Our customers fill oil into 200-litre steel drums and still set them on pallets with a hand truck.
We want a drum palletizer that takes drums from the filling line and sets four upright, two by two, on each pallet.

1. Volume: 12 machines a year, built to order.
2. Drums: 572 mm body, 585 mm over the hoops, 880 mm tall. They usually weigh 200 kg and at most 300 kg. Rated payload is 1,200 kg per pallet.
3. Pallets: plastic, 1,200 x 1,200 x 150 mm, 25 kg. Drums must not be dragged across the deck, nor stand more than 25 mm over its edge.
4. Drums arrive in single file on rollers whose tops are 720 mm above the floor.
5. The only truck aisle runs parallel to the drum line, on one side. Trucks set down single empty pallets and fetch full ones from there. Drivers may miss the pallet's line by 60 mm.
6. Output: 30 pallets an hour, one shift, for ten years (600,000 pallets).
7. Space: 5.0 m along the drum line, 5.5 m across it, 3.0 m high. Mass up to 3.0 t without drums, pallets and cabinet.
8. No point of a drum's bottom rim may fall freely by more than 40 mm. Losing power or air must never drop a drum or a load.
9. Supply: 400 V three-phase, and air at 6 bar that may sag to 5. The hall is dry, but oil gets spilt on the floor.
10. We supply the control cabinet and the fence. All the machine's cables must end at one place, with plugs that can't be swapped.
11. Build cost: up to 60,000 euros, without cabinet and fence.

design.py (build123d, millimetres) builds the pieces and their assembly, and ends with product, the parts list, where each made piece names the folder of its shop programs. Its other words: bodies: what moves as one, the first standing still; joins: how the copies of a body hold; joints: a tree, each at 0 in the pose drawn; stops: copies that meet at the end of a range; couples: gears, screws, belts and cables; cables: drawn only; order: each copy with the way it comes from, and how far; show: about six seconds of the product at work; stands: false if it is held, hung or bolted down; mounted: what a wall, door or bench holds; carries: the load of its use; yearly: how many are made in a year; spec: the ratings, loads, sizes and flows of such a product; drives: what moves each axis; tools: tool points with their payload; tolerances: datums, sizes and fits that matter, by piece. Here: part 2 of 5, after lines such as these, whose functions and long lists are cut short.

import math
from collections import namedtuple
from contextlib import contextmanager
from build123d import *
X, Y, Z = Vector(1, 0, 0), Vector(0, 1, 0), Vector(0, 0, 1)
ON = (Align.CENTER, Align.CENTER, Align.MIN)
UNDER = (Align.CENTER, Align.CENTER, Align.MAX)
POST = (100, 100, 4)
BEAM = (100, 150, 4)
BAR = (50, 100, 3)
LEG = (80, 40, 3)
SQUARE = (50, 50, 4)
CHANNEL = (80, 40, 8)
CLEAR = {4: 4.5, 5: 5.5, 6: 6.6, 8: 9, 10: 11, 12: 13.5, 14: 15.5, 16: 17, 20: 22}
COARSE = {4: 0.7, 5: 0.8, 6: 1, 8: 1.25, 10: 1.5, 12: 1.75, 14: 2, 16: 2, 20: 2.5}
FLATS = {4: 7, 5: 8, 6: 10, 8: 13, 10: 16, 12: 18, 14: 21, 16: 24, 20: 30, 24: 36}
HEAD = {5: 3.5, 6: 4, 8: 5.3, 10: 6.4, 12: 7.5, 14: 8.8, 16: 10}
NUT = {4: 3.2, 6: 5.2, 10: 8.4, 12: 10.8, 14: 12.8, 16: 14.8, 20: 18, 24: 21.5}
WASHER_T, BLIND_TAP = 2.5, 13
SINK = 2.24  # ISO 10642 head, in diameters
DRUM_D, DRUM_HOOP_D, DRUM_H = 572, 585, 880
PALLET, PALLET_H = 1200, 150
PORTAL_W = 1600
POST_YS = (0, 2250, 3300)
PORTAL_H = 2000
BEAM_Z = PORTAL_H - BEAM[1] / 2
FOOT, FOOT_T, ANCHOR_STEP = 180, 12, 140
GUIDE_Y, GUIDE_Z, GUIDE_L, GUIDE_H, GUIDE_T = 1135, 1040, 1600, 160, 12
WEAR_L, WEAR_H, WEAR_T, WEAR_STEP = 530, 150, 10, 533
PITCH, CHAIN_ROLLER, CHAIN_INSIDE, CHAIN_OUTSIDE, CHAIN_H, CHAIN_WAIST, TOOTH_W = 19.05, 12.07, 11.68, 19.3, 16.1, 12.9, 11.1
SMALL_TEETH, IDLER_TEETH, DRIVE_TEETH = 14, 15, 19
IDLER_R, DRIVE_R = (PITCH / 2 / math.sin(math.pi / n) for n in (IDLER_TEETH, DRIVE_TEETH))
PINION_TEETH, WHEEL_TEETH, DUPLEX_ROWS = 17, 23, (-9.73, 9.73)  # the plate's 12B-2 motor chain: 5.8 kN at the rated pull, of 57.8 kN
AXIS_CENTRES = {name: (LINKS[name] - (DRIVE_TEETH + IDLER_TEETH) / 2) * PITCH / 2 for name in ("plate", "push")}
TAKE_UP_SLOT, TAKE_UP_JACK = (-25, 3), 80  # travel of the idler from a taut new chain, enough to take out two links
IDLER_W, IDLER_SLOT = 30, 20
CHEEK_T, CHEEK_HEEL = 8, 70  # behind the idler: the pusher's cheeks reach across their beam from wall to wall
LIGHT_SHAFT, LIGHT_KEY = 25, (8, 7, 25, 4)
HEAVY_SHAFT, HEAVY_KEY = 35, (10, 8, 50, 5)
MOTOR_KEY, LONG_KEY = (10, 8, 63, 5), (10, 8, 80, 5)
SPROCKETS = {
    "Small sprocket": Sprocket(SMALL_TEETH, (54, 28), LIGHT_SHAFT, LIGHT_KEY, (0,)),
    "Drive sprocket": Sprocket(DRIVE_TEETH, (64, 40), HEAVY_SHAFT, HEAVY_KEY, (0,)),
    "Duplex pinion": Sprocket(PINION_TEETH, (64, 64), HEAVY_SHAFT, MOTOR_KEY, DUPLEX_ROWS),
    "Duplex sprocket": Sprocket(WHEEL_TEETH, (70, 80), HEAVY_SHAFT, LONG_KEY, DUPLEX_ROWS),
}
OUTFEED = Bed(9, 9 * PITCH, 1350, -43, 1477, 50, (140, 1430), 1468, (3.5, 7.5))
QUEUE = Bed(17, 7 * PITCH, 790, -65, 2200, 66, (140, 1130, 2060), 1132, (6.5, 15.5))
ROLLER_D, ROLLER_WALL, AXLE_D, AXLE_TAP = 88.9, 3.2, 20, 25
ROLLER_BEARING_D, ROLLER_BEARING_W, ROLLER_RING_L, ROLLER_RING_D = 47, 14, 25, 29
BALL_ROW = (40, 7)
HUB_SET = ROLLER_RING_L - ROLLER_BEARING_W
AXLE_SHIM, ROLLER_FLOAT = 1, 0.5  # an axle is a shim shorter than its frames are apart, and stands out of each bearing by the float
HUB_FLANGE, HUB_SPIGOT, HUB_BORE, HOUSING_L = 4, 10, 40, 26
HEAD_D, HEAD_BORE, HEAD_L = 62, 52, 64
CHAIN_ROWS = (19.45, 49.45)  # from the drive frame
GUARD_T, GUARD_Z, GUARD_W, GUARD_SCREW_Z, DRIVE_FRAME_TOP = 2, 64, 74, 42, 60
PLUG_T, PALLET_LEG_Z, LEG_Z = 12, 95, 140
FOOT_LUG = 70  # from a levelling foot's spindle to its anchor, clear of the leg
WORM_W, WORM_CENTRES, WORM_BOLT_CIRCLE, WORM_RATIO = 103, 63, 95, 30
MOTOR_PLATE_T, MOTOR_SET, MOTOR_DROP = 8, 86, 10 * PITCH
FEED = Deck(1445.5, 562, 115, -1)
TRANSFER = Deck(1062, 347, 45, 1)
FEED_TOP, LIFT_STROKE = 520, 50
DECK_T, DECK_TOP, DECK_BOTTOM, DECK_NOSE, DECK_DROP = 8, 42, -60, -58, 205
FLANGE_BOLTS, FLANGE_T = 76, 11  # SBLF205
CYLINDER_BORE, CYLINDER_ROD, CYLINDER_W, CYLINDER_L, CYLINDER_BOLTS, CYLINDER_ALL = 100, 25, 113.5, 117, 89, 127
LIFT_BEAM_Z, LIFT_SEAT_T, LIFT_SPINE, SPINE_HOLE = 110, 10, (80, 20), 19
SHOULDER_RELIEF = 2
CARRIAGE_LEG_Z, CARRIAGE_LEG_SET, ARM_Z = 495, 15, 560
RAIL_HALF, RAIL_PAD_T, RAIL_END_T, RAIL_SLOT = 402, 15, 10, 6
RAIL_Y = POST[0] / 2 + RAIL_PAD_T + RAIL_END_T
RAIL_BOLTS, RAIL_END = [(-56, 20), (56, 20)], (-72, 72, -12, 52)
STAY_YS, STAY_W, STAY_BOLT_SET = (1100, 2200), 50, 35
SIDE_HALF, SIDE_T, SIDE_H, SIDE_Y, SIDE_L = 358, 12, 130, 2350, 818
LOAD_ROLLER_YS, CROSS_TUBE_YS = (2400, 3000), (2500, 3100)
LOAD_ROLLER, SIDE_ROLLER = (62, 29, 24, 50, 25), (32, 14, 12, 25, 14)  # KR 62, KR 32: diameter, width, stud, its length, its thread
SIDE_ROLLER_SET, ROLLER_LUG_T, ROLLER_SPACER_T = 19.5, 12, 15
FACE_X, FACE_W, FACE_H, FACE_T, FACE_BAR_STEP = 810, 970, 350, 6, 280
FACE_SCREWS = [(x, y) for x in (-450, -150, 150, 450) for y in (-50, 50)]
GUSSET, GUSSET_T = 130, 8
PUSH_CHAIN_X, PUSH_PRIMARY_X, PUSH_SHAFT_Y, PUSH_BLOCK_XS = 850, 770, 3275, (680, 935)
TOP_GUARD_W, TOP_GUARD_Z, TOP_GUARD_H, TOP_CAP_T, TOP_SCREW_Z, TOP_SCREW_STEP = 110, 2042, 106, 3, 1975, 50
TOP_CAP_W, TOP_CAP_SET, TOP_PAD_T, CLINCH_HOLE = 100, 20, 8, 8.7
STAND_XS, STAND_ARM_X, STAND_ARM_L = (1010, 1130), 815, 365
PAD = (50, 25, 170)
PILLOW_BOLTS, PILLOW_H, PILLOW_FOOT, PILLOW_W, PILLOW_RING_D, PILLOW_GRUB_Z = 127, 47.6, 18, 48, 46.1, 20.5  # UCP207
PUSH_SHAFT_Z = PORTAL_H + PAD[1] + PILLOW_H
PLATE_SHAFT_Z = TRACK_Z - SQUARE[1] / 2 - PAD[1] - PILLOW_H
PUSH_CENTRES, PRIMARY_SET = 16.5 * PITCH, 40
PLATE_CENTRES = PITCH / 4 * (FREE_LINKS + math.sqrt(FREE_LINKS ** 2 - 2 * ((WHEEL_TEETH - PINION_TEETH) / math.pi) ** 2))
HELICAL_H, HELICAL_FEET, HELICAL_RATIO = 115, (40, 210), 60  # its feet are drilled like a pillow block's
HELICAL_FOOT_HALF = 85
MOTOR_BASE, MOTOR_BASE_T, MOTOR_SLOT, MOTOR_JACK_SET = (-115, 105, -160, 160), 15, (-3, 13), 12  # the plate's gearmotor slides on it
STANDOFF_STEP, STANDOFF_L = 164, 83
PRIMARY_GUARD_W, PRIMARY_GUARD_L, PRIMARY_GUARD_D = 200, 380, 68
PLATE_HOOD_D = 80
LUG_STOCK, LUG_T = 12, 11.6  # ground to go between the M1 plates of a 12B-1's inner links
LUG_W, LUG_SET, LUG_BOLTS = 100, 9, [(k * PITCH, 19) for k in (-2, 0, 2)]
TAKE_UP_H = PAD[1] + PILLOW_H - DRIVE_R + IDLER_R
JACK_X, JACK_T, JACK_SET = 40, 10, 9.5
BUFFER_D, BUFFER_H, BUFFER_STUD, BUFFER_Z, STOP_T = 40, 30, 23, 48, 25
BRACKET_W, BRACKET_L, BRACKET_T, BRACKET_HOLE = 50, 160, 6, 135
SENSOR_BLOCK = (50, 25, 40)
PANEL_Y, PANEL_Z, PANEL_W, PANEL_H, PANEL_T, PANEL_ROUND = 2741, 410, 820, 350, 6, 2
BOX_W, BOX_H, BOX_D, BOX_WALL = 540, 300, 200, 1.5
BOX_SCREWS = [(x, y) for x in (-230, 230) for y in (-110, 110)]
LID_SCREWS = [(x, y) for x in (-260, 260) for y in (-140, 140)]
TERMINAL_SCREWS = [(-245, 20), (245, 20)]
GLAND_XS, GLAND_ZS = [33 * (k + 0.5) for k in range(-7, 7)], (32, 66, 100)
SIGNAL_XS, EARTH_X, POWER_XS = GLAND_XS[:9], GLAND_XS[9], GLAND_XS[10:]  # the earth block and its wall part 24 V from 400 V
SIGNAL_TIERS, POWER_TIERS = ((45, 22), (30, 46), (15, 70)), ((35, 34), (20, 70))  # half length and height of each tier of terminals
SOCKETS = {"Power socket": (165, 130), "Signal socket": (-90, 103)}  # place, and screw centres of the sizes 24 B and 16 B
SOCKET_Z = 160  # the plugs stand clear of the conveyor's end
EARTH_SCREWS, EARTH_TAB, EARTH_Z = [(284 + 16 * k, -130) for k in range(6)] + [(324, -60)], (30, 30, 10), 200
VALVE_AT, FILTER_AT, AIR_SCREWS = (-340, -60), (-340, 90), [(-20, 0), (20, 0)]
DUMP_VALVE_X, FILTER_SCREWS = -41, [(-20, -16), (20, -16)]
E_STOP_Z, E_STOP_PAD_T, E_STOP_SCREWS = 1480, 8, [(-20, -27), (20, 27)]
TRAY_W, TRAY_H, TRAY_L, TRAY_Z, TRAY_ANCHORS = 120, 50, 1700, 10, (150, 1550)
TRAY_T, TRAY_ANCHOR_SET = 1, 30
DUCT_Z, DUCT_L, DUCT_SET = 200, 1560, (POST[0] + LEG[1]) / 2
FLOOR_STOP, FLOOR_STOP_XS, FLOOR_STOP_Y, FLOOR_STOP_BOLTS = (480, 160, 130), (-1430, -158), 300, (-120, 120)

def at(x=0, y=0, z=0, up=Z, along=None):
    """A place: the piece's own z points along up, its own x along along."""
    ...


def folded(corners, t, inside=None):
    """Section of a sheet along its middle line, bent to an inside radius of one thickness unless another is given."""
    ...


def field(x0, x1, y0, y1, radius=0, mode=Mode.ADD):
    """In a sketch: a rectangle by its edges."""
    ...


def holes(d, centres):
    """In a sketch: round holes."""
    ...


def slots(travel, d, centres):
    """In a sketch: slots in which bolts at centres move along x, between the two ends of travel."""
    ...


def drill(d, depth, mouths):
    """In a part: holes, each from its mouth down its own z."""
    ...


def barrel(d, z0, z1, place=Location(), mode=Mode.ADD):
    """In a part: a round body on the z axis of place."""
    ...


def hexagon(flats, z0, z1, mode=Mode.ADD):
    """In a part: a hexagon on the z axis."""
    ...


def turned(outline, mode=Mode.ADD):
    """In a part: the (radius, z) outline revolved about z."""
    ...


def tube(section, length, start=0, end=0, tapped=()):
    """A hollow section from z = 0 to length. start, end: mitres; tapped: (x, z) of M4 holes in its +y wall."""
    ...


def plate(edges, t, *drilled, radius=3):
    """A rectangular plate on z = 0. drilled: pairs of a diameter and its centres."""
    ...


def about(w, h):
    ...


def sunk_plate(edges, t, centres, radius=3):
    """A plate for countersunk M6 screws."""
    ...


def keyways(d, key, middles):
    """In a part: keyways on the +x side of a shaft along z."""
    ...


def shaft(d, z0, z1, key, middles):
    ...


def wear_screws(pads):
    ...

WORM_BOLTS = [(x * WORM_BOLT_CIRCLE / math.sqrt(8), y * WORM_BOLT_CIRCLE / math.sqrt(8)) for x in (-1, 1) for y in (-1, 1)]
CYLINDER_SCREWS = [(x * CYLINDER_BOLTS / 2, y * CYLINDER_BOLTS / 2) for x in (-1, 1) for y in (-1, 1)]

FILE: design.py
def make_plate_lug():
    """It forks round the rear wheel's arm; y = 0 is the chain."""
    arm = ARM_Z - PLATE_SHAFT_Z - DRIVE_R
    with BuildPart() as piece:
        with BuildSketch():
            field(-LUG_W / 2, LUG_W / 2, LUG_SET, arm + 15, 3)
            field(-SQUARE[0] / 2 - 0.2, SQUARE[0] / 2 + 0.2, arm - SQUARE[1] / 2, arm + SQUARE[1], 5, Mode.SUBTRACT)
            holes(CLEAR[6], LUG_BOLTS)
        extrude(amount=LUG_T)
    return piece.part


# ---------------------------------------------------------------- pusher

def make_pusher_rail():
    w, h, wall = CHANNEL
    with BuildPart() as piece:
        with BuildSketch():
            field(-w / 2, w / 2, 0, h)
            field(wall - w / 2, w / 2 - wall, wall, h, mode=Mode.SUBTRACT)
        extrude(amount=POST_YS[2] - 2 * RAIL_Y)
    return piece.part


def slotted_plate(edges, bolts):
    """Its slots set the gauge of the pusher's rails."""
    with BuildPart() as piece:
        with BuildSketch():
            field(*edges, 3)
            with Locations(*bolts):
                SlotCenterToCenter(RAIL_SLOT, CLEAR[12], rotation=90, mode=Mode.SUBTRACT)
        extrude(amount=RAIL_END_T)
    return piece.part


def make_rail_end():
    return slotted_plate(RAIL_END, RAIL_BOLTS)


STAY_HALF = (PORTAL_W - BEAM[0]) / 2 - STAY_BOLT_SET


def make_rail_stay():
    return slotted_plate((-STAY_W / 2, STAY_W / 2, -22, STAY_HALF - RAIL_HALF + 30), [(0, 0)])


def make_stay_lug():
    return plate((-STAY_W / 2, STAY_W / 2, -STAY_BOLT_SET, 25), RAIL_PAD_T, (12, [(0, 0)]), radius=0)


def make_rail_pad():
    return plate(RAIL_END, RAIL_PAD_T, (12, RAIL_BOLTS))


def make_pusher_side():
    return plate((0, SIDE_L, -SIDE_H / 2, SIDE_H / 2), SIDE_T, (LOAD_ROLLER[2], [(y - SIDE_Y, 0) for y in LOAD_ROLLER_YS]), radius=6)


def make_pusher_cross_tube():
    return tube(POST, 2 * (SIDE_HALF - SIDE_T))


def make_pusher_spine():
    return tube(BAR, CROSS_TUBE_YS[1] - CROSS_TUBE_YS[0] - POST[0])


def make_roller_lug():
    return plate((-25, 25, -SIDE_ROLLER_SET, 13), ROLLER_LUG_T, (SIDE_ROLLER[2], [(0, 0)]))


def make_pusher_arm():
    return tube(BEAM, BEAM_Z - POST[1] / 2 - GUIDE_Z + FACE_H / 2)


def make_arm_gusset():
    with BuildPart() as piece:
        with BuildSketch():
            Polygon((12, 0), (GUSSET, 0), (GUSSET, 12), (12, GUSSET), (0, GUSSET), (0, 12), align=None)
        extrude(amount=GUSSET_T / 2, both=True)
    return piece.part


def make_face_bar():
    return tube(SQUARE, FACE_W - 20)


def make_push_face():
    return plate(about(FACE_W, FACE_H), FACE_T, (6, FACE_SCREWS), radius=15)


def make_push_pad():
    return sunk_plate(about(FACE_W - 10, WEAR_H), WEAR_T, FACE_SCREWS, radius=0)


def make_roller_spacer():
    with BuildPart() as piece:
        barrel(56, 0, ROLLER_SPACER_T)
        drill(LOAD_ROLLER[2] + 1, ROLLER_SPACER_T, [at(z=ROLLER_SPACER_T)])
    return piece.part


def make_pusher_lug():
    return plate((-LUG_W / 2, LUG_W / 2, LUG_SET, 125), LUG_T, (CLEAR[6], LUG_BOLTS))


PUSH_SHAFT_KEYS = (PUSH_PRIMARY_X - PUSH_CHAIN_X, 0)


def make_pusher_shaft():
    return shaft(HEAVY_SHAFT, PUSH_BLOCK_XS[0] - PUSH_CHAIN_X - 30, PUSH_BLOCK_XS[1] - PUSH_CHAIN_X + 30, HEAVY_KEY, PUSH_SHAFT_KEYS)


STAND_ARM_Z = PUSH_SHAFT_Z + PUSH_CENTRES - HELICAL_H - PAD[1] - LEG[0] / 2


def make_motor_stand():
    return tube(LEG, STAND_ARM_Z - LEG[0] / 2 - PORTAL_H)


def make_motor_arm():
    return tube(LEG, STAND_ARM_L)


def make_front_top_guard():
    """From its end on the beam to the middle of the portal."""
    with BuildPart() as piece:
        half, top = (TOP_GUARD_W - GUARD_T) / 2, TOP_GUARD_H - GUARD_T / 2
        section = folded([(-half, 0), (-half, top), (half, top), (half, 0)], GUARD_T)
        extrude(Plane.YZ * section, amount=(POST_YS[2] + BEAM[0]) / 2 + TOP_PAD_T, dir=X)
        drill(CLEAR[6], GUARD_T, [at(TOP_CAP_SET, 0, TOP_GUARD_H)])
    return piece.part


def make_rear_top_guard():
    with BuildPart() as piece:
        add(make_front_top_guard())
        with BuildSketch(Plane.XZ):  # it slides over the shaft
            with Locations((0, PUSH_SHAFT_Z - TOP_GUARD_Z)):
                SlotCenterToCenter(2 * (POST_YS[2] - PUSH_SHAFT_Y + TOP_PAD_T) + BEAM[0], HEAVY_SHAFT + 9)
        extrude(amount=TOP_GUARD_W, both=True, mode=Mode.SUBTRACT)
    return piece.part


def make_top_guard_pad():
    return plate(about(80, 30), TOP_PAD_T, (6, [(s * TOP_SCREW_STEP / 2, 0) for s in (-1, 1)]), radius=0)


def make_top_guard_cap():
    """It stands on an end beam's outer face and carries the guard on its flange."""
    top, mid = TOP_GUARD_Z + TOP_GUARD_H - GUARD_T - TOP_SCREW_Z, TOP_CAP_T / 2
    with BuildPart() as piece:
        extrude(Plane.YZ * folded([(-15, mid), (top - mid, mid), (top - mid, -TOP_CAP_SET - 14)], TOP_CAP_T), amount=TOP_CAP_W / 2, both=True)
        drill(CLEAR[6], TOP_CAP_T, [at(s * TOP_SCREW_STEP / 2, 0, TOP_CAP_T) for s in (-1, 1)])
        drill(CLINCH_HOLE, TOP_CAP_T, [at(0, top, -TOP_CAP_SET, Y)])
    return piece.part


# ---------------------------------------------------------------- pieces that pusher and plate share

def make_bearing_pad():
    return plate(about(PAD[2], PAD[0]), PAD[1], (14, [(s * PILLOW_BOLTS / 2, 0) for s in (-1, 1)]), radius=0)


def make_take_up_cheek():
    with BuildPart() as piece:
        with BuildSketch():
            field(-CHEEK_HEEL, JACK_X + JACK_T, -TAKE_UP_H, 28, 3)
            slots(TAKE_UP_SLOT, CLEAR[16], [(0, 0)])
        extrude(amount=CHEEK_T / 2, both=True)
    return piece.part


BASE_BOLTS = [(s * PILLOW_BOLTS / 2, z - sum(HELICAL_FEET) / 2) for s in (-1, 1) for z in HELICAL_FEET]


def make_motor_base():
    """Two jack screws push the gearmotor along the slots to tighten its chain."""
    with BuildPart() as piece:
        with BuildSketch():
            field(*MOTOR_BASE, 8)
            slots(MOTOR_SLOT, CLEAR[14], BASE_BOLTS)
        extrude(amount=MOTOR_BASE_T)
    return piece.part


def make_jack_lug():
    return plate((-JACK_SET, 12, -16, 16), JACK_T, (10, [(0, 0)]), radius=0)


STANDOFFS = [(x * STANDOFF_STEP / 2, y * STANDOFF_STEP / 2) for x in (-1, 1) for y in (-1, 1)]


def shaft_slot(d):
    """In a sketch: the slot by which the plate drive's guard drops over the driven shaft or hub, wherever the gearmotor is set."""
    with Locations((-PLATE_CENTRES - MOTOR_SLOT[1] / 2, -PRIMARY_GUARD_W / 2)):
        SlotCenterToCenter(PRIMARY_GUARD_W, d + MOTOR_SLOT[1] + 8, rotation=90)


def make_plate_drive_guard():
    """A hood about the motor's shaft, open to the floor. The driven shaft lies on -x."""
    half, mid = (PRIMARY_GUARD_W - GUARD_T) / 2, GUARD_T / 2
    flat, far = half - 3 * GUARD_T, -PLATE_CENTRES - half
    with BuildPart() as piece:
        top = folded([(-flat, mid), (half, mid), (half, PLATE_HOOD_D)], GUARD_T)
        extrude(Plane.YZ.offset(flat) * top, amount=PLATE_CENTRES + 2 * flat, dir=-X)
        extrude(Plane.XZ * folded([(far, PLATE_HOOD_D), (far, mid), (half, mid), (half, PLATE_HOOD_D)], GUARD_T), amount=flat, both=True)
        with BuildSketch():
            shaft_slot(HEAVY_SHAFT)
            with Locations(*STANDOFFS):
                Circle(CLEAR[8] / 2)
        extrude(amount=GUARD_T, mode=Mode.SUBTRACT)
    return piece.part


def make_plate_drive_back():
    """Closes the hood beside the gearmotor's flange."""
    half = PRIMARY_GUARD_W / 2
    with BuildPart() as piece:
        with BuildSketch():
            field(-PLATE_CENTRES - half, 3 * GUARD_T - half, 3 * GUARD_T - half, half)
            with BuildSketch(mode=Mode.SUBTRACT):
                shaft_slot(SPROCKETS["Duplex sprocket"].hub[0])
        extrude(amount=GUARD_T)
    return piece.part


def make_pusher_drive_guard():
    """A tray about the motor's shaft, open at the +x end, where the driven shaft passes."""
    half, mid = (PRIMARY_GUARD_W - GUARD_T) / 2, GUARD_T / 2
    flat = half - 3 * GUARD_T
    with BuildPart() as piece:
        sides = folded([(-half, PRIMARY_GUARD_D), (-half, mid), (half, mid), (half, PRIMARY_GUARD_D)], GUARD_T)
        extrude(Plane.YZ.offset(-flat) * sides, amount=flat + PRIMARY_GUARD_L, dir=X)
        extrude(Plane.XZ * folded([(-half, PRIMARY_GUARD_D), (-half, mid), (0, mid)], GUARD_T), amount=flat, both=True)
        with BuildSketch():
            with Locations((PRIMARY_GUARD_L, 0)):
                SlotCenterToCenter(2 * (PRIMARY_GUARD_L - PUSH_CENTRES), 100)
            with Locations(*STANDOFFS):
                Circle(CLEAR[8] / 2)
        extrude(amount=GUARD_T, mode=Mode.SUBTRACT)
    return piece.part


def make_buffer_plate():
    return plate((-25, 25, 0, 70), STOP_T, (8, [(0, BUFFER_Z)]), radius=0)


# ---------------------------------------------------------------- carriers of the electrics

def make_sensor_bracket():
    return plate((-BRACKET_W / 2, BRACKET_W / 2, -BRACKET_HOLE, BRACKET_L - BRACKET_HOLE), BRACKET_T, (18, [(0, 0)]))


def make_sensor_target():
    return plate((-40, 40, 0, 185), BRACKET_T)


def make_earth_tab():
    """Its face is masked from the paint."""
    return plate(about(*EARTH_TAB[:2]), EARTH_TAB[2], (6, [(0, 0)]), radius=0)


def make_manifold_pad():
    return plate(about(60, 30), LIFT_SEAT_T, (4, AIR_SCREWS), radius=0)


def make_sensor_block():
    return plate(about(*SENSOR_BLOCK[:2]), SENSOR_BLOCK[2], radius=0)


def make_service_panel():
    """Its front edges are rounded, as earth wires, hoses and a cable pass close to them."""
    air = [(x + u, y + v) for (x, y), centres in ((VALVE_AT, AIR_SCREWS), (FILTER_AT, FILTER_SCREWS)) for u, v in centres]
    with BuildPart() as piece:
        add(plate(about(PANEL_W, PANEL_H), PANEL_T))
        fillet(piece.edges().group_by(Axis.Z)[-1], PANEL_ROUND)
        for d, centres in ((6, BOX_SCREWS + TERMINAL_SCREWS + EARTH_SCREWS), (4, air)):
            drill(d, PANEL_T, [at(x, y, PANEL_T) for x, y in centres])
    return piece.part


def make_stop_button_pad():
    return plate(about(70, 80), E_STOP_PAD_T, (4, E_STOP_SCREWS))


def make_tray_foot():
    """It keeps the tray out of spilt oil."""
    return plate(about(50, TRAY_W - 10), TRAY_Z, (CLEAR[12], [(0, TRAY_ANCHOR_SET)]), radius=0)


def make_cable_duct():
    return tube(LEG, DUCT_L)


# ---------------------------------------------------------------- bought: fasteners

def make_bolt(d, length):
    with BuildPart() as piece:
        hexagon(FLATS[d], 0, HEAD[d])
        turned([(0, 0), (0.6 * FLATS[d], 0), (0.6 * FLATS[d], 0.8 * HEAD[d]), (0.48 * FLATS[d], HEAD[d]), (0, HEAD[d])], Mode.INTERSECT)
        barrel(d, -length, 0)
    return piece.part


def make_nut(d):
    with BuildPart() as piece:
        hexagon(FLATS[d], 0, NUT[d])
        barrel(d, 0, NUT[d], mode=Mode.SUBTRACT)
    return piece.part


def make_stiff_nut(d):
    """Its crown is pinched, and locks on the bolt."""
    with BuildPart() as piece:
        add(make_nut(d))
        turned([(d / 2, NUT[d]), (0.48 * FLATS[d], NUT[d]), (0.4 * FLATS[d], d), (d / 2, d)])
    return piece.part

def make_clinch_nut():
    with BuildPart() as piece:
        barrel(11, 0, 4)
        barrel(CLINCH_HOLE, -0.9, 0)
        barrel(6, -1, 4, mode=Mode.SUBTRACT)
    return piece.part


def make_ring(bore, d, length):
    with BuildPart() as piece:
        barrel(d, 0, length)
        barrel(bore, 0, length, mode=Mode.SUBTRACT)
    return piece.part


def make_sunk_screw(d, length):
    with BuildPart() as piece:
        turned([(0, 0), (SINK * d / 2, 0), (d / 2, (1 - SINK) * d / 2), (d / 2, -length), (0, -length)])
        hexagon({6: 4, 10: 6}[d], -0.4 * d, 0, Mode.SUBTRACT)
    return piece.part


def make_cap_screw(d, length):
    with BuildPart() as piece:
        barrel(1.5 * d + 1, 0, d)
        barrel(d, -length, 0)
        hexagon(0.75 * d, 0.45 * d, d, Mode.SUBTRACT)
    return piece.part


def make_set_screw(d, length):
    with BuildPart() as piece:
        barrel(d, -length, 0)
        hexagon(d / 2, -0.7 * d, 0, Mode.SUBTRACT)
    return piece.part


def make_rod(d, length):
    with BuildPart() as piece:
        barrel(d, -length, 0)
    return piece.part


def make_shoulder_screw(size):
    top = size.length + size.head_h
    with BuildPart() as piece:
        barrel(size.head, size.length, top)
        chamfer(piece.edges().group_by(Axis.Z)[-1], 0.04 * size.head)
        hexagon(size.key, top - size.key_depth, top, Mode.SUBTRACT)
        barrel(0.94 * size.d, size.length - SHOULDER_RELIEF, size.length)
        barrel(size.d, 0, size.length - SHOULDER_RELIEF)  # the ground shoulder
        chamfer(piece.edges().group_by(Axis.Z)[0], 0.03 * size.d)
        barrel(size.neck, -size.neck_l, 0)
        barrel(size.thread, -size.thread_l, -size.neck_l)
        chamfer(piece.edges().group_by(Axis.Z)[0], 0.6 * COARSE[size.thread])
    return piece.part


def make_floor_anchor():
    """A concrete screw with a flanged head. The 70 mm that lie in the floor are left off"""
    with BuildPart() as piece:
        barrel(12, -FOOT_T, 0)
        barrel(25, 0, 2)
        hexagon(FLATS[12], 2, 2 + HEAD[12])
    return piece.part


def make_key(key):
    with BuildPart() as piece:
        with BuildSketch():
            SlotOverall(key[2], key[0])
        extrude(amount=key[1])
    return piece.part


def make_standoff():
    with BuildPart() as piece:
        hexagon(FLATS[8], 0, STANDOFF_L)
        barrel(8, -12, 0)
        drill(8, 16, [at(0, 0, STANDOFF_L)])
    return piece.part


def make_round_foot(d, height):
    with BuildPart() as piece:
        turned([(0, 0), (d / 2, 0), (d / 2, 8), (16, 14), (10, 14), (10, height), (0, height)])
        hexagon(24, 14, 28)
    return piece.part


def make_levelling_foot():
    """Its base swivels on the spindle, and has a lug for the floor anchor."""
    with BuildPart() as piece:
        add(make_round_foot(80, 180))
        with BuildSketch():
            with Locations((FOOT_LUG / 2, 0)):
                SlotCenterToCenter(FOOT_LUG, 30)
            holes(CLEAR[12], [(FOOT_LUG, 0)])
        extrude(amount=FOOT_T)
    return piece.part


def make_tube_plug(section, bush=False):
    """bush: open, for cables. The ribs, 1 mm oversize, are drawn as they lie in the tube"""
    w, h, wall = section
    with BuildPart() as piece:
        with BuildSketch():
            RectangleRounded(w, h, 2 * wall)
        extrude(amount=4)
        with BuildSketch():
            RectangleRounded(w - 2 * wall, h - 2 * wall, wall)
        extrude(amount=-14)
        if bush:
            with BuildSketch():
                RectangleRounded(w - 2 * wall - 4, h - 2 * wall - 4, wall)
            extrude(amount=14, both=True, mode=Mode.SUBTRACT)
    return piece.part


def make_buffer():
    with BuildPart() as piece:
        barrel(BUFFER_D, 0, BUFFER_H)
        barrel(8, -BUFFER_STUD, 0)
    return piece.part


# ---------------------------------------------------------------- bought: chains, sprockets and bearings

def chain_path(name):
    """The pins of a chain, and the angle of a tooth gap on each of its wheels. The last run is the slack one."""
    wheels = CHAINS[name]
    radii = [PITCH / 2 / math.sin(math.pi / n) for _, _, n in wheels]
    runs = []
    for k, (x, y, _) in enumerate(wheels):
        j = (k + 1) % len(wheels)
        a, b = Vector(x, y), Vector(*wheels[j][:2])
        side = math.degrees(math.atan2(b.Y - a.Y, b.X - a.X) + math.asin((radii[j] - radii[k]) / (b - a).length)) + 90
        runs.append((a + X.rotate(Axis.Z, side) * radii[k], b + X.rotate(Axis.Z, side) * radii[j], side, j))
    straight = [(b - a).length / PITCH for a, b, _, _ in runs]
    wraps = [(side - runs[j][2]) % 360 / 360 * wheels[j][2] for _, _, side, j in runs]
    total = sum(straight + wraps)
    straight[-1] += 2 * round(total / 2) - total
    pins, gaps, s = [], {}, FIRST_PIN.get(name, 0)
    for (a, b, side, j), run, wrap in zip(runs, straight, wraps):
        while s < run - 1e-6:
            pins.append(a + (b - a) * (s / run))
            s += 1
        s -= run
        gaps[j] = side - s * 360 / wheels[j][2]
        while s < wrap - 1e-6:
            pins.append(Vector(*wheels[j][:2]) + X.rotate(Axis.Z, side - s * 360 / wheels[j][2]) * radii[j])
            s += 1
        s -= wrap
    return pins, gaps


def deck_wheels(deck):
    return [(0, -DECK_DROP, SMALL_TEETH), (0, 0, IDLER_TEETH), (deck.length, 0, IDLER_TEETH)]


CHAINS = {  # x, y and teeth of each wheel, clockwise
    "Pallet roller chain": [(0, 0, SMALL_TEETH), (OUTFEED.step, 0, SMALL_TEETH)],
    "Drum roller chain": [(0, 0, SMALL_TEETH), (QUEUE.step, 0, SMALL_TEETH)],
    "Motor chain": [(0, 0, SMALL_TEETH), (MOTOR_DROP, 0, SMALL_TEETH)],
    "Plate motor chain": [(0, 0, WHEEL_TEETH), (PLATE_CENTRES, 0, PINION_TEETH)],
    "Pusher motor chain": [(0, 0, DRIVE_TEETH), (PUSH_CENTRES, 0, DRIVE_TEETH)],
    "Feed chain": deck_wheels(FEED),
    "Transfer chain": deck_wheels(TRANSFER),
    "Plate chain": [(0, 0, DRIVE_TEETH), (AXIS_CENTRES["plate"], DRIVE_R - IDLER_R, IDLER_TEETH)],
    "Pusher chain": [(0, 0, DRIVE_TEETH), (AXIS_CENTRES["push"], DRIVE_R - IDLER_R, IDLER_TEETH)],
}
CHAIN_LUG_T = 2
FIRST_PIN = {"Motor chain": 0.5, "Plate motor chain": 0.21, "Pusher motor chain": 0.25}  # in pitches, where another chain sets the teeth of the first wheel


def make_chain(name, rows=(0,)):
    pins = chain_path(name)[0]
    edge = []
    for before, pin, after in zip(pins[-1:] + pins, pins, pins[1:] + pins[:1]):
        edge += [(pin, Z.cross(after - before).normalized() * CHAIN_H / 2), ((pin + after) / 2, Z.cross(after - pin).normalized() * CHAIN_WAIST / 2)]
    band = Face(Wire.make_polygon([p + out for p, out in edge]), [Wire.make_polygon([p - out for p, out in edge])])
    faces = [rows[0] - CHAIN_OUTSIDE / 2, *[z + s * CHAIN_INSIDE / 2 for z in rows for s in (-1, 1)], rows[-1] + CHAIN_OUTSIDE / 2]
    with BuildPart() as roller:
        Cylinder(CHAIN_ROLLER / 2, CHAIN_INSIDE)
    sides = [Pos(0, 0, z0) * Solid.extrude(band, Z * (z1 - z0)) for z0, z1 in zip(faces[::2], faces[1::2])]
    return Part(Compound([*sides, *[Pos(pin + Z * z) * roller.part.solid() for pin in pins for z in rows]]).wrapped)


def make_chain_lugs():
    """The raised plates of three inner links, which travel with the carriage that is bolted between them."""
    with BuildPart() as piece:
        with BuildSketch(Plane.XY.offset(LUG_T / 2)):
            for x, y in LUG_BOLTS:
                field(x - PITCH / 2, x + PITCH / 2, CHAIN_H / 2, y + 9)
            holes(CLEAR[6], LUG_BOLTS)
        extrude(amount=CHAIN_LUG_T)
        mirror(about=Plane.XY)
    return piece.part


def teeth(n):
    """A sprocket's outline, with a gap on +x."""
    r = PITCH / 2 / math.sin(math.pi / n)
    with BuildSketch() as outline:
        Circle(r + 4)
        with PolarLocations(r, n):
            Circle(0.505 * CHAIN_ROLLER + 0.1, mode=Mode.SUBTRACT)
            Polygon((-3, -5.2), (6, -10.6), (6, 10.6), (-3, 5.2), align=None, mode=Mode.SUBTRACT)
    return outline.sketch


def set_screw_z(size):
    return (TOOTH_W + 2 * size.rows[-1] + size.hub[1]) / 4 - 1


def make_sprocket(name):
    n, hub, bore, key, rows = size = SPROCKETS[name]
    with BuildPart() as piece:
        for z in rows:
            extrude(Pos(0, 0, z) * teeth(n), amount=TOOTH_W / 2, both=True)
        Cylinder(hub[0] / 2, hub[1])
        with BuildSketch():
            Circle(bore / 2)
            field(0, bore / 2 + key[1] - key[3] + 0.3, -key[0] / 2, key[0] / 2)
        extrude(amount=hub[1], both=True, mode=Mode.SUBTRACT)
        drill(6, hub[0] / 2, [at(0, hub[0] / 2, set_screw_z(size), Y)])
    return piece.part


def roller_seat():
    """(radius, z) of a roller's bearing seat and its shoulder, from the inside to the mouth."""
    seat = ROLLER_BEARING_D / 2 - 0.01  # N7: the outer ring turns under the load
    return [(HUB_BORE / 2, ROLLER_BEARING_W + 4), (HUB_BORE / 2, ROLLER_BEARING_W), (seat, ROLLER_BEARING_W), (seat, 0.5), (seat + 0.5, 0)]


def make_sprocket_head():
    """Teeth and bearing seat are one piece. Its only seam, to the tube, lies 54 behind the seat."""
    spigot, back = ROLLER_D / 2 - ROLLER_WALL - 0.1, HEAD_L + HUB_FLANGE
    end = back + HUB_SPIGOT
    with BuildPart() as piece:
        turned([(0, 0), (HEAD_D / 2, 0), (HEAD_D / 2, HEAD_L), (ROLLER_D / 2, HEAD_L), (ROLLER_D / 2, back), (spigot, back), (spigot, end - 1), (spigot - 1, end), (0, end)])
        for row in CHAIN_ROWS:
            extrude(Pos(0, 0, row - ROLLER_FLOAT - HUB_SET) * teeth(SMALL_TEETH), amount=TOOTH_W / 2, both=True)
        turned([(0, 0), (0, end), (spigot - 4, end), (spigot - 4, back), (HEAD_BORE / 2, back), (HEAD_BORE / 2, roller_seat()[0][1]), *roller_seat()], Mode.SUBTRACT)
    return piece.part


def make_bearing_housing():
    """Flange and side frame shut it in. Its crush ribs, 1 mm oversize, are drawn as a round that is 0.08 tight"""
    ribs = ROLLER_D / 2 - ROLLER_WALL + 0.04
    with BuildPart() as piece:
        turned([(ROLLER_D / 2, 0), (ROLLER_D / 2, HUB_FLANGE), (ribs, HUB_FLANGE), (ribs, HOUSING_L - 2), (ribs - 1, HOUSING_L),
                (ribs - 5, HOUSING_L), (ribs - 5, roller_seat()[0][1]), *roller_seat()])
    return piece.part


def make_idler_sprocket(bearing):
    ring, hub, width = bearing
    with BuildPart() as piece:
        extrude(teeth(IDLER_TEETH), amount=TOOTH_W / 2, both=True)
        Cylinder(hub / 2, width)
        Cylinder(ring / 2 + 0.05, width, mode=Mode.SUBTRACT)
    return piece.part


def make_idler_inner_ring(bearing):
    ring, _, width = bearing
    with BuildPart() as piece:
        Cylinder(ring / 2 + 2.5, IDLER_W)
        Cylinder(ring / 2 + 2.5, width + 0.2, mode=Mode.SUBTRACT)
        Cylinder(ring / 2, IDLER_W)
        Cylinder(8.1, IDLER_W, mode=Mode.SUBTRACT)
    return piece.part


def make_roller_bearing_outer_ring():
    with BuildPart() as piece:
        add(make_ring(ROLLER_RING_D + 0.1, ROLLER_BEARING_D, ROLLER_BEARING_W))
        with Locations((0, 0, ROLLER_BEARING_W / 2)):
            Cylinder(BALL_ROW[0] / 2 + 0.05, BALL_ROW[1] + 0.2, mode=Mode.SUBTRACT)
    return piece.part


def make_roller_bearing_inner_ring():
    with BuildPart() as piece:
        add(make_ring(AXLE_D, ROLLER_RING_D, ROLLER_RING_L))
        add(Pos(0, 0, HUB_SET + (ROLLER_BEARING_W - BALL_ROW[1]) / 2) * make_ring(AXLE_D, *BALL_ROW))
    return piece.part


def make_pillow_block():
    """About its shaft, along z, with the foot toward -y."""
    with BuildPart() as piece:
        with BuildSketch(Plane(at(0, -PILLOW_H, 0, Y))):
            RectangleRounded(167, PILLOW_W, 14)
            with GridLocations(PILLOW_BOLTS, 0, 2, 1):
                SlotOverall(21, 17, mode=Mode.SUBTRACT)
        extrude(amount=PILLOW_FOOT)
        with BuildSketch():
            Circle(45.4)
            field(-45.4, 45.4, -40, 0)
        extrude(amount=16.5, both=True)
        barrel(7, 0, 52, at(up=Y))  # grease nipple
        Cylinder(PILLOW_RING_D / 2 + 0.05, PILLOW_W, mode=Mode.SUBTRACT)
    return piece.part


def make_pillow_block_inner_ring():
    with BuildPart() as piece:
        add(Pos(0, 0, -17.5) * make_ring(HEAVY_SHAFT, PILLOW_RING_D, 42.9))
        drill(6, PILLOW_RING_D / 2, [at(0, PILLOW_RING_D / 2, PILLOW_GRUB_Z, Y)])
    return piece.part


def make_flange_bearing():
    with BuildPart() as piece:
        with BuildSketch():
            Ellipse(47.5, 32)
            holes(10, [(s * FLANGE_BOLTS / 2, 0) for s in (-1, 1)])
        extrude(amount=FLANGE_T)
        barrel(58, 0, 20)
        barrel(34.1, 0, 20, mode=Mode.SUBTRACT)
    return piece.part


def make_roller_stud(size):
    """The stud and inner race of a track roller; its shoulder seats on z = 0."""
    d, width, stud, length = size[:4]
    with BuildPart() as piece:
        barrel(0.65 * d, 0, width + 1)
        barrel(stud, -length, 0)
        hexagon(stud / 2, width - 5, width + 1, Mode.SUBTRACT)
    return piece.part


def make_track_roller(size):
    d, width = size[:2]
    with BuildPart() as piece:
        barrel(d, 1, width + 1)
        chamfer(piece.edges().filter_by(GeomType.CIRCLE), 1)
        barrel(0.65 * d + 0.1, 0, width + 1, mode=Mode.SUBTRACT)
    return piece.part


# ---------------------------------------------------------------- bought: gearmotors and cylinder

def motor_frame(d, length, brake=0):
    """A finned IEC motor from its flange at z = 0, with fan cowl, and a terminal box on +x."""
    fan = length - 0.4 * d - brake
    with BuildPart() as piece:
        barrel(0.78 * d, 0, 25)
        barrel(0.96 * d, 25, 42)
        with BuildSketch(Plane.XY.offset(42)):
            Circle(0.43 * d)
            with PolarLocations(0.45 * d, 24):
                Rectangle(0.1 * d, 3)
        extrude(amount=fan - 42)
        turned([(0, fan), (d / 2, fan), (d / 2, length - 12), (d / 2 - 12, length), (0, length)])
        with BuildSketch(Plane(at(0.4 * d, 0, 100, X))):
            RectangleRounded(98, 98, 8)
        extrude(amount=0.1 * d + 46)
        barrel(0.47 * d, 30, fan - 15, mode=Mode.SUBTRACT)  # bore of the stator
        barrel(d - 8, fan + 4, length - 14, mode=Mode.SUBTRACT)  # room for brake and fan
        with BuildSketch(Plane.XY.offset(length)):
            with PolarLocations(0.3 * d, 12):
                Rectangle(0.16 * d, 8)
        extrude(amount=-15, mode=Mode.SUBTRACT)  # air grille
        barrel(20.1, 0, fan + 5, mode=Mode.SUBTRACT)
    return piece.part


def motor_rotor(d, length, brake=0):
    fan = length - 0.4 * d - brake
    with BuildPart() as piece:
        barrel(20, 0, length - 20)
        barrel(0.47 * d - 1, 30.2, fan - 15.2)
        if brake:
            barrel(0.7 * d, fan + 4.3, fan + 14)  # brake disc
        with Locations((0, 0, length - 34)):
            with PolarLocations(0.2 * d, 7):
                Box(0.38 * d, 3, 24)
    return piece.part


WORM_MOTOR, WORM_MOTOR_AT = (156, 237), at(95, -WORM_CENTRES, WORM_W / 2, X, Z)  # IEC 80
HELICAL_MOTOR, HELICAL_MOTOR_AT = (190, 330, 55), at(0, 0, 250, Z, Y)  # IEC 90L with brake


def make_worm_gearmotor():
    """Its mounting face lies on z = 0; the motor points along +x."""
    with BuildPart() as piece:
        with BuildSketch(Plane.XY.offset(8)):
            field(-72, 72, -102, 72, 16)
        extrude(amount=WORM_W - 16)
        barrel(115, 0, WORM_W)
        barrel(76, -25, 0, WORM_MOTOR_AT)
        add(WORM_MOTOR_AT * motor_frame(*WORM_MOTOR))
        barrel(45.1, 0, WORM_W, mode=Mode.SUBTRACT)
        barrel(108, WORM_W / 2 - 15.1, WORM_W / 2 + 15.1, mode=Mode.SUBTRACT)
        barrel(30, -140, -50, WORM_MOTOR_AT, Mode.SUBTRACT)
        barrel(20.1, -160, 0, WORM_MOTOR_AT, Mode.SUBTRACT)
        drill(8, 16, [at(x, y, 0, -Z) for x, y in WORM_BOLTS])
    return piece.part


def make_worm_wheel():
    """The wheel on its hollow output shaft."""
    with BuildPart() as piece:
        barrel(45, 0, WORM_W)
        barrel(100, WORM_W / 2 - 15, WORM_W / 2 + 15)
        with BuildSketch():
            Circle(LIGHT_SHAFT / 2)
            field(0, LIGHT_SHAFT / 2 + 3.3, -LIGHT_KEY[0] / 2, LIGHT_KEY[0] / 2)
        extrude(amount=WORM_W, mode=Mode.SUBTRACT)
    return piece.part


def make_worm_rotor():
    with BuildPart() as piece:
        add(motor_rotor(*WORM_MOTOR))
        barrel(20, -158, 0)
        barrel(25, -125, -65)
    return piece.part


def make_helical_gearmotor():
    """The output face lies on z = 0, the motor runs along +z, the feet are toward -y."""
    with BuildPart() as piece:
        with BuildSketch():
            RectangleRounded(184, 184, 14)
        extrude(amount=16)
        with BuildSketch():
            with Locations((0, 10)):
                SlotOverall(200, 94, rotation=90)
            field(-47, 47, -HELICAL_H, 0)
        extrude(amount=238)
        barrel(190, 62, 188, at(0, 10))
        barrel(200, 232, 250)
        with BuildSketch(Plane(at(0, -HELICAL_H, 0, -Y))):
            field(-HELICAL_FOOT_HALF, HELICAL_FOOT_HALF, HELICAL_FEET[0] - 22, HELICAL_FEET[1] + 22, 10)
            holes(CLEAR[14], [(s * PILLOW_BOLTS / 2, z) for s in (-1, 1) for z in HELICAL_FEET])
        extrude(amount=-PILLOW_FOOT)
        add(HELICAL_MOTOR_AT * motor_frame(*HELICAL_MOTOR))
        barrel(58, HELICAL_MOTOR[1], HELICAL_MOTOR[1] + 35, HELICAL_MOTOR_AT)  # encoder
        barrel(40.1, 0, 80, mode=Mode.SUBTRACT)
        barrel(150, 79.9, 170, mode=Mode.SUBTRACT)
        barrel(20.1, 170, 250, mode=Mode.SUBTRACT)
        drill(8, 16, [at(x, y, 0, -Z) for x, y in STANDOFFS])
    return piece.part


def make_helical_output():
    with BuildPart() as piece:
        barrel(HEAVY_SHAFT, -74, -4)
        barrel(40, -4, 80)
        barrel(52, -4, -0.1)  # flinger before the lip seal
        barrel(140, 80, 115)
        drill(20.1, 15, [at(0, 0, 115)])  # pilot of the input shaft
        keyways(HEAVY_SHAFT, MOTOR_KEY, [-PRIMARY_SET])
    return piece.part


def make_helical_rotor():
    with BuildPart() as piece:
        add(motor_rotor(*HELICAL_MOTOR))
        barrel(20, -149, 0)
    return piece.part


CYLINDER_PORTS, CYLINDER_CAP = (10.5, CYLINDER_L - 10.5), 21
PORT_D, PORT_PITCH, PORT_L = 9.73, 0.907, 6  # G1/8
CHECK_L, CHECK_Z, CHECK_INLET, CHECK_TAP = 40, 14, 28, 20
REED, REED_ZS = (5.2, 4.5, 24), [CYLINDER_L / 2 + s * LIFT_STROKE / 2 for s in (-1, 1)]


def make_lift_cylinder():
    with BuildPart() as piece:
        with BuildSketch():
            RectangleRounded(CYLINDER_W, CYLINDER_W, 11)
            holes(8.5, CYLINDER_SCREWS)
        extrude(amount=CYLINDER_L)
        drill(10, 20, [at(x, y, 0, -Z) for x, y in CYLINDER_SCREWS])
        drill(PORT_D, PORT_L + 2, [at(CYLINDER_W / 2, 0, z, X) for z in CYLINDER_PORTS])
        with Locations(*[(0, s * CYLINDER_W / 2, CYLINDER_L / 2) for s in (-1, 1)]):
            Box(REED[0], 2 * REED[1], CYLINDER_L - 2 * CYLINDER_CAP, mode=Mode.SUBTRACT)  # sensor grooves
        barrel(CYLINDER_BORE, CYLINDER_CAP, CYLINDER_L - CYLINDER_CAP, mode=Mode.SUBTRACT)
        barrel(CYLINDER_ROD + 0.1, CYLINDER_CAP, CYLINDER_L, mode=Mode.SUBTRACT)
    return piece.part


def make_lift_piston():
    with BuildPart() as piece:
        barrel(CYLINDER_BORE - 0.1, CYLINDER_CAP, CYLINDER_L - CYLINDER_CAP - LIFT_STROKE)
        barrel(CYLINDER_ROD, CYLINDER_CAP, CYLINDER_ALL)
        drill(12, 20, [at(0, 0, CYLINDER_ALL)])
    return piece.part


def make_check_valve():
    """It screws into a cylinder's port, and lets air out only while the other port's line is under pressure."""
    with BuildPart() as piece:
        barrel(PORT_D, -PORT_L, 0)
        barrel(18, 0, CHECK_L - 14)
        hexagon(13, CHECK_L - 14, CHECK_L - 8)
        barrel(9, CHECK_L - 8, CHECK_L)  # pilot port
        barrel(14, 0, CHECK_INLET, at(0, 0, CHECK_Z, X))  # push-in fitting
        barrel(9, -CHECK_TAP, 0, at(0, 0, CHECK_Z, X))  # branch to the other valve's pilot
    return piece.part


def make_reed_switch():
    with BuildPart() as piece:
        Box(*REED)
    return piece.part


# ---------------------------------------------------------------- bought: electrics and air

SENSOR_TAIL = 70
SOCKETS_AT = {name: at(x, BOX_H / 2, SOCKET_Z, Y) for name, (x, _) in SOCKETS.items()}
SOCKET_SCREWS = {name: [(s * centres / 2, y) for s in (-1, 1) for y in (-16, 16)] for name, (_, centres) in SOCKETS.items()}
SIGNAL_PORTS = [(x, z, tier) for x in SIGNAL_XS for z, tier in zip(GLAND_ZS, SIGNAL_TIERS)]
PORTS = {  # place of each gland, and the tier of terminals behind it
    "signal": SIGNAL_PORTS[:23],
    "encoder": SIGNAL_PORTS[-3:-1],
    "earth": [(EARTH_X, GLAND_ZS[0], POWER_TIERS[0])],
    "motor": [(x, z, tier) for x in POWER_XS for z, tier in zip(GLAND_ZS[1:], POWER_TIERS)],
}
TERMINAL_Y, TIER_H = TERMINAL_SCREWS[0][1], 12
EARTH_STUD, EARTH_STUD_L = (EARTH_X, 110), 14
EARTH_LUG_L, EARTH_LUG_T, EARTH_LUG_D = 20.5, 2, 6.8


def make_sensor():
    """An M18 barrel that looks along +z, with its lock nut and M12 plug."""
    with BuildPart() as piece:
        barrel(18, -35, 18)
        hexagon(24, -4, 0)
        barrel(14.5, -SENSOR_TAIL, -35)
    return piece.part


def make_reflector():
    with BuildPart() as piece:
        barrel(18, 0, 8)
        barrel(34, -8, 0)
    return piece.part


def make_cable_tray():
    """A wall along its middle parts the motors' cables from the signals'."""
    half, mid = (TRAY_W - TRAY_T) / 2, TRAY_T / 2
    with BuildPart() as piece:
        extrude(Plane.YZ * folded([(-half, TRAY_H), (-half, mid), (half, mid), (half, TRAY_H)], TRAY_T), amount=TRAY_L, dir=X)
        with Locations((TRAY_L / 2, 0, 0)):
            Box(TRAY_L, TRAY_T, TRAY_H, align=ON)
        with BuildSketch():  # drains
            with Locations((TRAY_L / 2, 0)):
                with GridLocations(200, 2 * TRAY_ANCHOR_SET, 9, 2):
                    SlotOverall(32, 7)
        extrude(amount=TRAY_T, mode=Mode.SUBTRACT)
        for x in TRAY_ANCHORS:
            barrel(32, 0, FOOT_T - TRAY_Z, at(x, TRAY_ANCHOR_SET))  # fixing washer
            barrel(CLEAR[12], 0, FOOT_T - TRAY_Z, at(x, TRAY_ANCHOR_SET), Mode.SUBTRACT)
    return piece.part


def make_junction_box():
    with BuildPart() as piece:
        Box(BOX_W, BOX_H, BOX_D, align=ON)
        with Locations((0, 0, BOX_WALL)):
            Box(BOX_W - 2 * BOX_WALL, BOX_H - 2 * BOX_WALL, BOX_D, align=ON, mode=Mode.SUBTRACT)
        with Locations(*[(x, y, BOX_D) for x, y in LID_SCREWS]):
            Box(18, 18, 12, align=UNDER)
        drill(6, 12, [at(x, y, BOX_D) for x, y in LID_SCREWS])
        drill(CLEAR[6], BOX_WALL, [at(x, y, BOX_WALL) for x, y in BOX_SCREWS + TERMINAL_SCREWS])
        drill(20.4, BOX_WALL, [at(x, -BOX_H / 2, z, -Y) for ports in PORTS.values() for x, z, _ in ports])
        for name, socket in SOCKETS_AT.items():
            with Locations(socket):
                Box(SOCKETS[name][1] - 18, 35, BOX_WALL, align=UNDER, mode=Mode.SUBTRACT)
            drill(CLEAR[4], BOX_WALL, [socket * Pos(screw) for screw in SOCKET_SCREWS[name]])
        barrel(6, 0, EARTH_STUD_L, at(*EARTH_STUD))
    return piece.part


def make_junction_box_lid():
    with BuildPart() as piece:
        add(plate(about(BOX_W, BOX_H), 2, (CLEAR[6], LID_SCREWS)))
        barrel(6, -EARTH_STUD_L, 0, at(*EARTH_STUD))
    return piece.part


def make_terminal_rail():
    """IEC 60715 top-hat rail 35 x 7.5."""
    with BuildPart() as piece:
        with BuildSketch(Plane.YZ):
            field(-13.5, 13.5, 0, 7.5)
            field(-17.5, 17.5, 6.5, 7.5)
            field(-12.5, 12.5, 1, 7.5, mode=Mode.SUBTRACT)
        extrude(amount=255, both=True)
        drill(CLEAR[6], 1, [at(x, 0, 1) for x, _ in TERMINAL_SCREWS])
    return piece.part


def make_terminal_block(tiers):
    with BuildPart() as piece:
        with BuildSketch(Plane.YZ):
            for half, z in tiers:
                field(-half, half, 3, z + TIER_H)
            Polygon((-19, 3), (19, 3), (17, 6.5), (17.5, 6.5), (17.5, 7.5), (-17.5, 7.5), (-17.5, 6.5), (-17, 6.5), align=None, mode=Mode.SUBTRACT)
        extrude(amount=16, both=True)
    return piece.part


def make_earth_block():
    with BuildPart() as piece:
        add(make_terminal_block(POWER_TIERS))
        with Locations((15, 0, 10)):
            Box(2, 110, 95, align=ON)  # partition
    return piece.part


def make_gland():
    with BuildPart() as piece:
        barrel(20, -9, 0)
        hexagon(24, 0, 6)
        turned([(0, 6), (12, 6), (12, 22), (9, 27), (0, 27)])
        barrel(12.5, -9, 27, mode=Mode.SUBTRACT)
    return piece.part


def make_lock_nut(d):
    with BuildPart() as piece:
        hexagon(d + 6, 0, 5)
        barrel(d, 0, 5, mode=Mode.SUBTRACT)
    return piece.part


def make_socket(name):
    centres = SOCKETS[name][1]
    with BuildPart() as piece:
        add(plate(about(centres + 10, 43), 4, (CLEAR[4], SOCKET_SCREWS[name])))
        add(plate(about(centres - 13, 43), 29))
        Box(centres - 26, 34, 14, align=UNDER)  # insert
        with Locations((0, 0, 29)):
            Box(centres - 24, 35, 10, align=UNDER, mode=Mode.SUBTRACT)
        with Locations((centres / 2 - 25, 16, 29)):
            Box(4, 4, 10, align=UNDER)  # key
        with Locations((0, 26, 22)):
            Box(centres - 10, 9, 14)  # locking lever
    return piece.part


def make_stop_button_box():
    with BuildPart() as piece:
        add(plate(about(68, 68), 53, (CLEAR[4], E_STOP_SCREWS), radius=5))
        drill(9, 48, [at(x, y, 53) for x, y in E_STOP_SCREWS])
        barrel(22, 0, 24, at(0, -34, 14, -Y))  # gland
        drill(22, 20, [at(0, 0, 53)])
    return piece.part


def make_stop_button():
    with BuildPart() as piece:
        turned([(0, 33), (11, 33), (11, 73), (20, 73), (20, 86), (12, 92), (0, 92)])
    return piece.part


def make_solenoid_valve():
    with BuildPart() as piece:
        add(plate(about(60, 27), 18, (CLEAR[4], AIR_SCREWS), radius=1))
        with Locations((-46, -7, 0), (-46, 7, 0)):
            Box(32, 12, 22, align=ON)  # lifting and lowering coils
        with Locations((-68, 0, 0)):
            Box(12, 26, 22, align=ON)  # their plug
        for x, way in ((-9.5, -Y), (9.5, -Y), (0, Y)):
            barrel(13, 0, 32, at(x, 0, 9, way))  # push-in fittings
    return piece.part


def make_air_manifold():
    with BuildPart() as piece:
        add(plate(about(60, 27), 18, (CLEAR[4], AIR_SCREWS), radius=1))
        barrel(13, 30, 48, at(0, 0, 9, X))  # push-in fittings
        for x in (-9.5, 9.5):
            barrel(13, -32, 32, at(x, 0, 9, Y))
    return piece.part


def make_earth_lug():
    with BuildPart() as piece:
        add(plate((-5.5, 13, -5.5, 5.5), EARTH_LUG_T, (6.4, [(0, 0)]), radius=5))
        barrel(EARTH_LUG_D, 9, EARTH_LUG_L, at(0, 0, EARTH_LUG_D / 2 + 0.1, X))
    return piece.part


def make_filter_regulator():
    with BuildPart() as piece:
        add(plate(about(56, 48), 5, (CLEAR[4], FILTER_SCREWS)))
        Box(26, 40, 50, align=ON)
        barrel(32, -75, 60, at(0, 0, 30, Y))  # bowl and knob
        barrel(30, 50, 64)  # gauge
        barrel(18, -26, 0, at(0, 0, 30, X))
        with Locations((DUMP_VALVE_X, 0, 5)):
            Box(30, 40, 45, align=ON)  # soft-start and dump valve
        with Locations((DUMP_VALVE_X, 11, 50), (DUMP_VALVE_X, -11, 50)):
            Box(20, 16, 25, align=ON)  # its coil, and the pressure switch
    return piece.part


# ---------------------------------------------------------------- bought: floor stops, and the goods

FLOOR_STOP_LIP, FLOOR_STOP_TOP = 15, 25


def floor_stop_slope():
    _, w, h = FLOOR_STOP
    normal = Vector(0, FLOOR_STOP_LIP - h, w / 2 - FLOOR_STOP_TOP).normalized()
    return at(0, -w / 2, FLOOR_STOP_LIP, normal) * Pos(0, 42)


def make_floor_stop():
    length, w, h = FLOOR_STOP
    with BuildPart() as piece:
        with BuildSketch(Plane.YZ):
            Polygon((-w / 2, 0), (w / 2, 0), (w / 2, FLOOR_STOP_LIP), (FLOOR_STOP_TOP, h), (-FLOOR_STOP_TOP, h), (-w / 2, FLOOR_STOP_LIP), align=None)
        extrude(amount=length / 2, both=True)
        with BuildSketch(Plane.XZ):
            with Locations((0, h)):
                with GridLocations(length / 4 - 10, 0, 4, 1):
                    Trapezoid(56, 70, 75, rotation=180)
        extrude(amount=w, both=True, mode=Mode.SUBTRACT)
        with BuildSketch():  # hollow underneath
            Rectangle(length - 36, w - 36)
            holes(60, [(x, 0) for x in FLOOR_STOP_BOLTS])
        extrude(amount=10, mode=Mode.SUBTRACT)
        drill(CLEAR[12], h, [at(x, 0, h) for x in FLOOR_STOP_BOLTS])
        drill(34, h - FOOT_T, [at(x, 0, h) for x in FLOOR_STOP_BOLTS])
    return piece.part


def make_floor_stop_reflector():
    return plate(about(FLOOR_STOP[0] - 60, 50), 2)


def make_pallet():
    with BuildPart() as piece:
        with BuildSketch():
            RectangleRounded(PALLET, PALLET, 50)
        extrude(amount=PALLET_H)
        for plane in (Plane.XZ, Plane.YZ):  # fork entries
            with BuildSketch(plane):
                with Locations((-262, 68), (262, 68)):
                    RectangleRounded(370, 90, 15)
            extrude(amount=PALLET, both=True, mode=Mode.SUBTRACT)
        with BuildSketch():  # windows between the runners
            with GridLocations(524, 524, 2, 2):
                RectangleRounded(330, 330, 30)
        extrude(amount=40, mode=Mode.SUBTRACT)
    return piece.part


def make_drum():
    r, hoop = DRUM_D / 2, DRUM_HOOP_D / 2
    beads = sorted([(DRUM_H * k / 3, 18, hoop) for k in (1, 2)] + [(z + 30 * k, 9, r + 2) for z in (90, 670) for k in range(5)])
    with BuildPart() as piece:
        with BuildSketch(Plane.XZ):
            with BuildLine():
                Polyline((r, DRUM_H - 14), (r + 5, DRUM_H - 14), (r + 5, DRUM_H), (r - 4, DRUM_H), (r - 4, DRUM_H - 18), (0, DRUM_H - 18),
                         (0, 14), (r - 4, 14), (r - 4, 0), (r + 5, 0), (r + 5, 14), (r, 14))
                last = 14
                for z, half, crest in beads:
                    Line((r, last), (r, z - half))
                    ThreePointArc((r, z - half), (crest, z), (r, z + half))
                    last = z + half
                Line((r, last), (r, DRUM_H - 14))
            make_face()
        revolve(axis=Axis.Z)
        for x, d in ((-220, 70), (220, 36)):  # bungs
            barrel(d, DRUM_H - 18, DRUM_H - 6, at(x))
    return piece.part


# ---------------------------------------------------------------- the fitter's list: places, bodies, joins and order

PLACES, BODIES, JOINS, ORDER, JOINTS, COUPLES, DRIVES, STOPS, PLUGS = {}, {"frame": []}, [], [], [], [], [], [], {}
BARE_LEGS, LOOSE_FEET = [], []
Bench = namedtuple("Bench", "place body steps")
BENCHES = [Bench(Location(), "frame", ORDER)]


def spot(x=0, y=0, z=0):
    return (BENCHES[-1].place * Pos(x, y, z)).position


def heading(way):
    return [round(v, 6) for v in spot(*way) - spot()]


def way_in(way, travel):
    """way: a direction, or a list of moves from the piece's place outward."""
    return {"path": [heading(move) for move in way]} if isinstance(way, list) else {"from": heading(way), "travel": travel}


@contextmanager
def bench(place=Location(), body=None, group=None, way=Z, travel=200):
    """What is put inside stands in the coordinates of place. A group is built aside, and then comes in from way."""
    outer = BENCHES[-1]
    BENCHES.append(Bench(outer.place * place, body or outer.body, [] if group else outer.steps))
    yield
    if group:
        name = f"{group} {sum(step.get('group', '').rpartition(' ')[0] == group for step in ORDER) + 1}"
        ORDER.append({"group": name, "steps": BENCHES[-1].steps})
        outer.steps.append({"put": ["@" + name], **way_in(way, travel)})
    BENCHES.pop()

def put(piece, place=Location(), way=None, travel=60, body=None, step="own", **joins):
    """Fits a copy at each place and gives the last one's name. It comes along its own z, unless way is given.
    step: "same" for the further parts of a bought unit, "wound" for a chain. joins: weld=copies, press=copies."""
    here, names = BENCHES[-1], []
    places = place if isinstance(place, list) else [place]
    for one in places:
        PLACES.setdefault(piece, []).append(here.place * one)
        names.append(f"{piece}-{len(PLACES[piece])}")
    BODIES.setdefault(body or here.body, []).extend(names)
    for kind, others in joins.items():
        JOINS.extend([name, other, kind] for name in names for other in ([others] if isinstance(others, str) else others))
    if step == "same":
        here.steps[-1]["put"] += names
    elif step == "wound":
        here.steps.append({"put": names, "in_place": "wound"})
    else:
        here.steps.append({"put": names[:], **way_in(Plane(places[0]).z_dir if way is None else way, travel)})
    return names[-1]


def hinge(name, axis=Z):
    JOINTS.append({"name": name, "type": "hinge", "on": BENCHES[-1].body, "moves": name, "at": list(spot()), "axis": heading(axis)})


def slide(name, point, axis, low, high, **more):
    JOINTS.append({"name": name, "type": "slide", "on": "frame", "moves": name, "at": point, "axis": list(axis), "range": [low, high], **more})


def chained(follower, driver, chain):
    """follower, driver: a joint and its sprocket."""
    COUPLES.append({"follows": follower[0], "drive": driver[0], "between": [follower[1], driver[1]], "belt": chain})


def screws(piece, centres, z, up=Z, travel=40):
    put(piece, [at(x, y, z, up) for x, y in centres], travel=travel)


def bolt_down(d, length, places, way=None):
    """A washer and a bolt at each place."""
    put(f"Washer M{d}", places, way)
    put(f"Bolt M{d}x{length}", [place * Pos(0, 0, WASHER_T) for place in places], way)


def wear_pads(count, z):
    put("Wear pad", [at((k - (count - 1) / 2) * WEAR_STEP, 0, z) for k in range(count)])
    screws("Sunk screw M6x20", wear_screws(count), z + WEAR_T)


def leg(piece, x, y, z, weld, lug, way=-Z, along=X):
    """lug: the side on which its foot is anchored."""
    name = put(piece, at(x, y, z, Z, along), way, weld=weld)
    put("Leg plug", at(x, y, z - PLUG_T), -Z, weld=name)
    BARE_LEGS.append((spot(x, y, z - PLUG_T), heading(lug)))
    return name


def feet():
    """A lock nut and a levelling foot for each leg that has none yet."""
    LOOSE_FEET.extend(at(plug.X, plug.Y, 0, Z, lug) for plug, lug in BARE_LEGS)
    with bench(BENCHES[-1].place.inverse()):
        put("Nut M20", [at(*plug, -Z) for plug, _ in BARE_LEGS])
        put("Levelling foot", LOOSE_FEET, -Z, 130)
    BARE_LEGS.clear()


def anchor_feet():
    """The frame is levelled and lined up, and then the floor is drilled through the lugs of its feet."""
    put("Floor anchor", [foot * Pos(FOOT_LUG, 0, FOOT_T) for foot in LOOSE_FEET], travel=90)
    LOOSE_FEET.clear()


def plug_ends(plug, copy, length):
    piece, _, number = copy.rpartition("-")
    with bench(BENCHES[-1].place.inverse() * PLACES[piece][int(number) - 1]):
        put(plug, at(up=-Z), press=copy)
        put(plug, at(z=length), press=copy)


def sensor(piece, name, place):
    with bench(place):
        put(piece, way=-Z, travel=30)
        PLUGS[name] = [spot(z=-SENSOR_TAIL), spot(z=-SENSOR_TAIL - 30)]


def earth_lug(name, place):
    """place: with x along the wire."""
    with bench(place):
        put("Earth lug", travel=20)
        put("Bolt M6x10", at(z=EARTH_LUG_T), travel=20)
        PLUGS[name] = [spot(EARTH_LUG_L, 0, EARTH_LUG_D / 2)]


def key_in(piece, d, key, z):
    put(piece, at(d / 2 - key[3], 0, z, X, Z), travel=20)


def sprocket(piece, z, way, travel, key=None):
    """Key, sprocket and set screw on a shaft along z. key: where the shaft comes with its own."""
    size = SPROCKETS[piece]
    key = key or size.key
    key_in("Key {}x{}x{}".format(*key), size.bore, key, z)
    name = put(piece, at(z=z), way, travel)
    put("Set screw M6x12", at(0, size.bore / 2 + 12, z + set_screw_z(size), Y), travel=25)
    return name
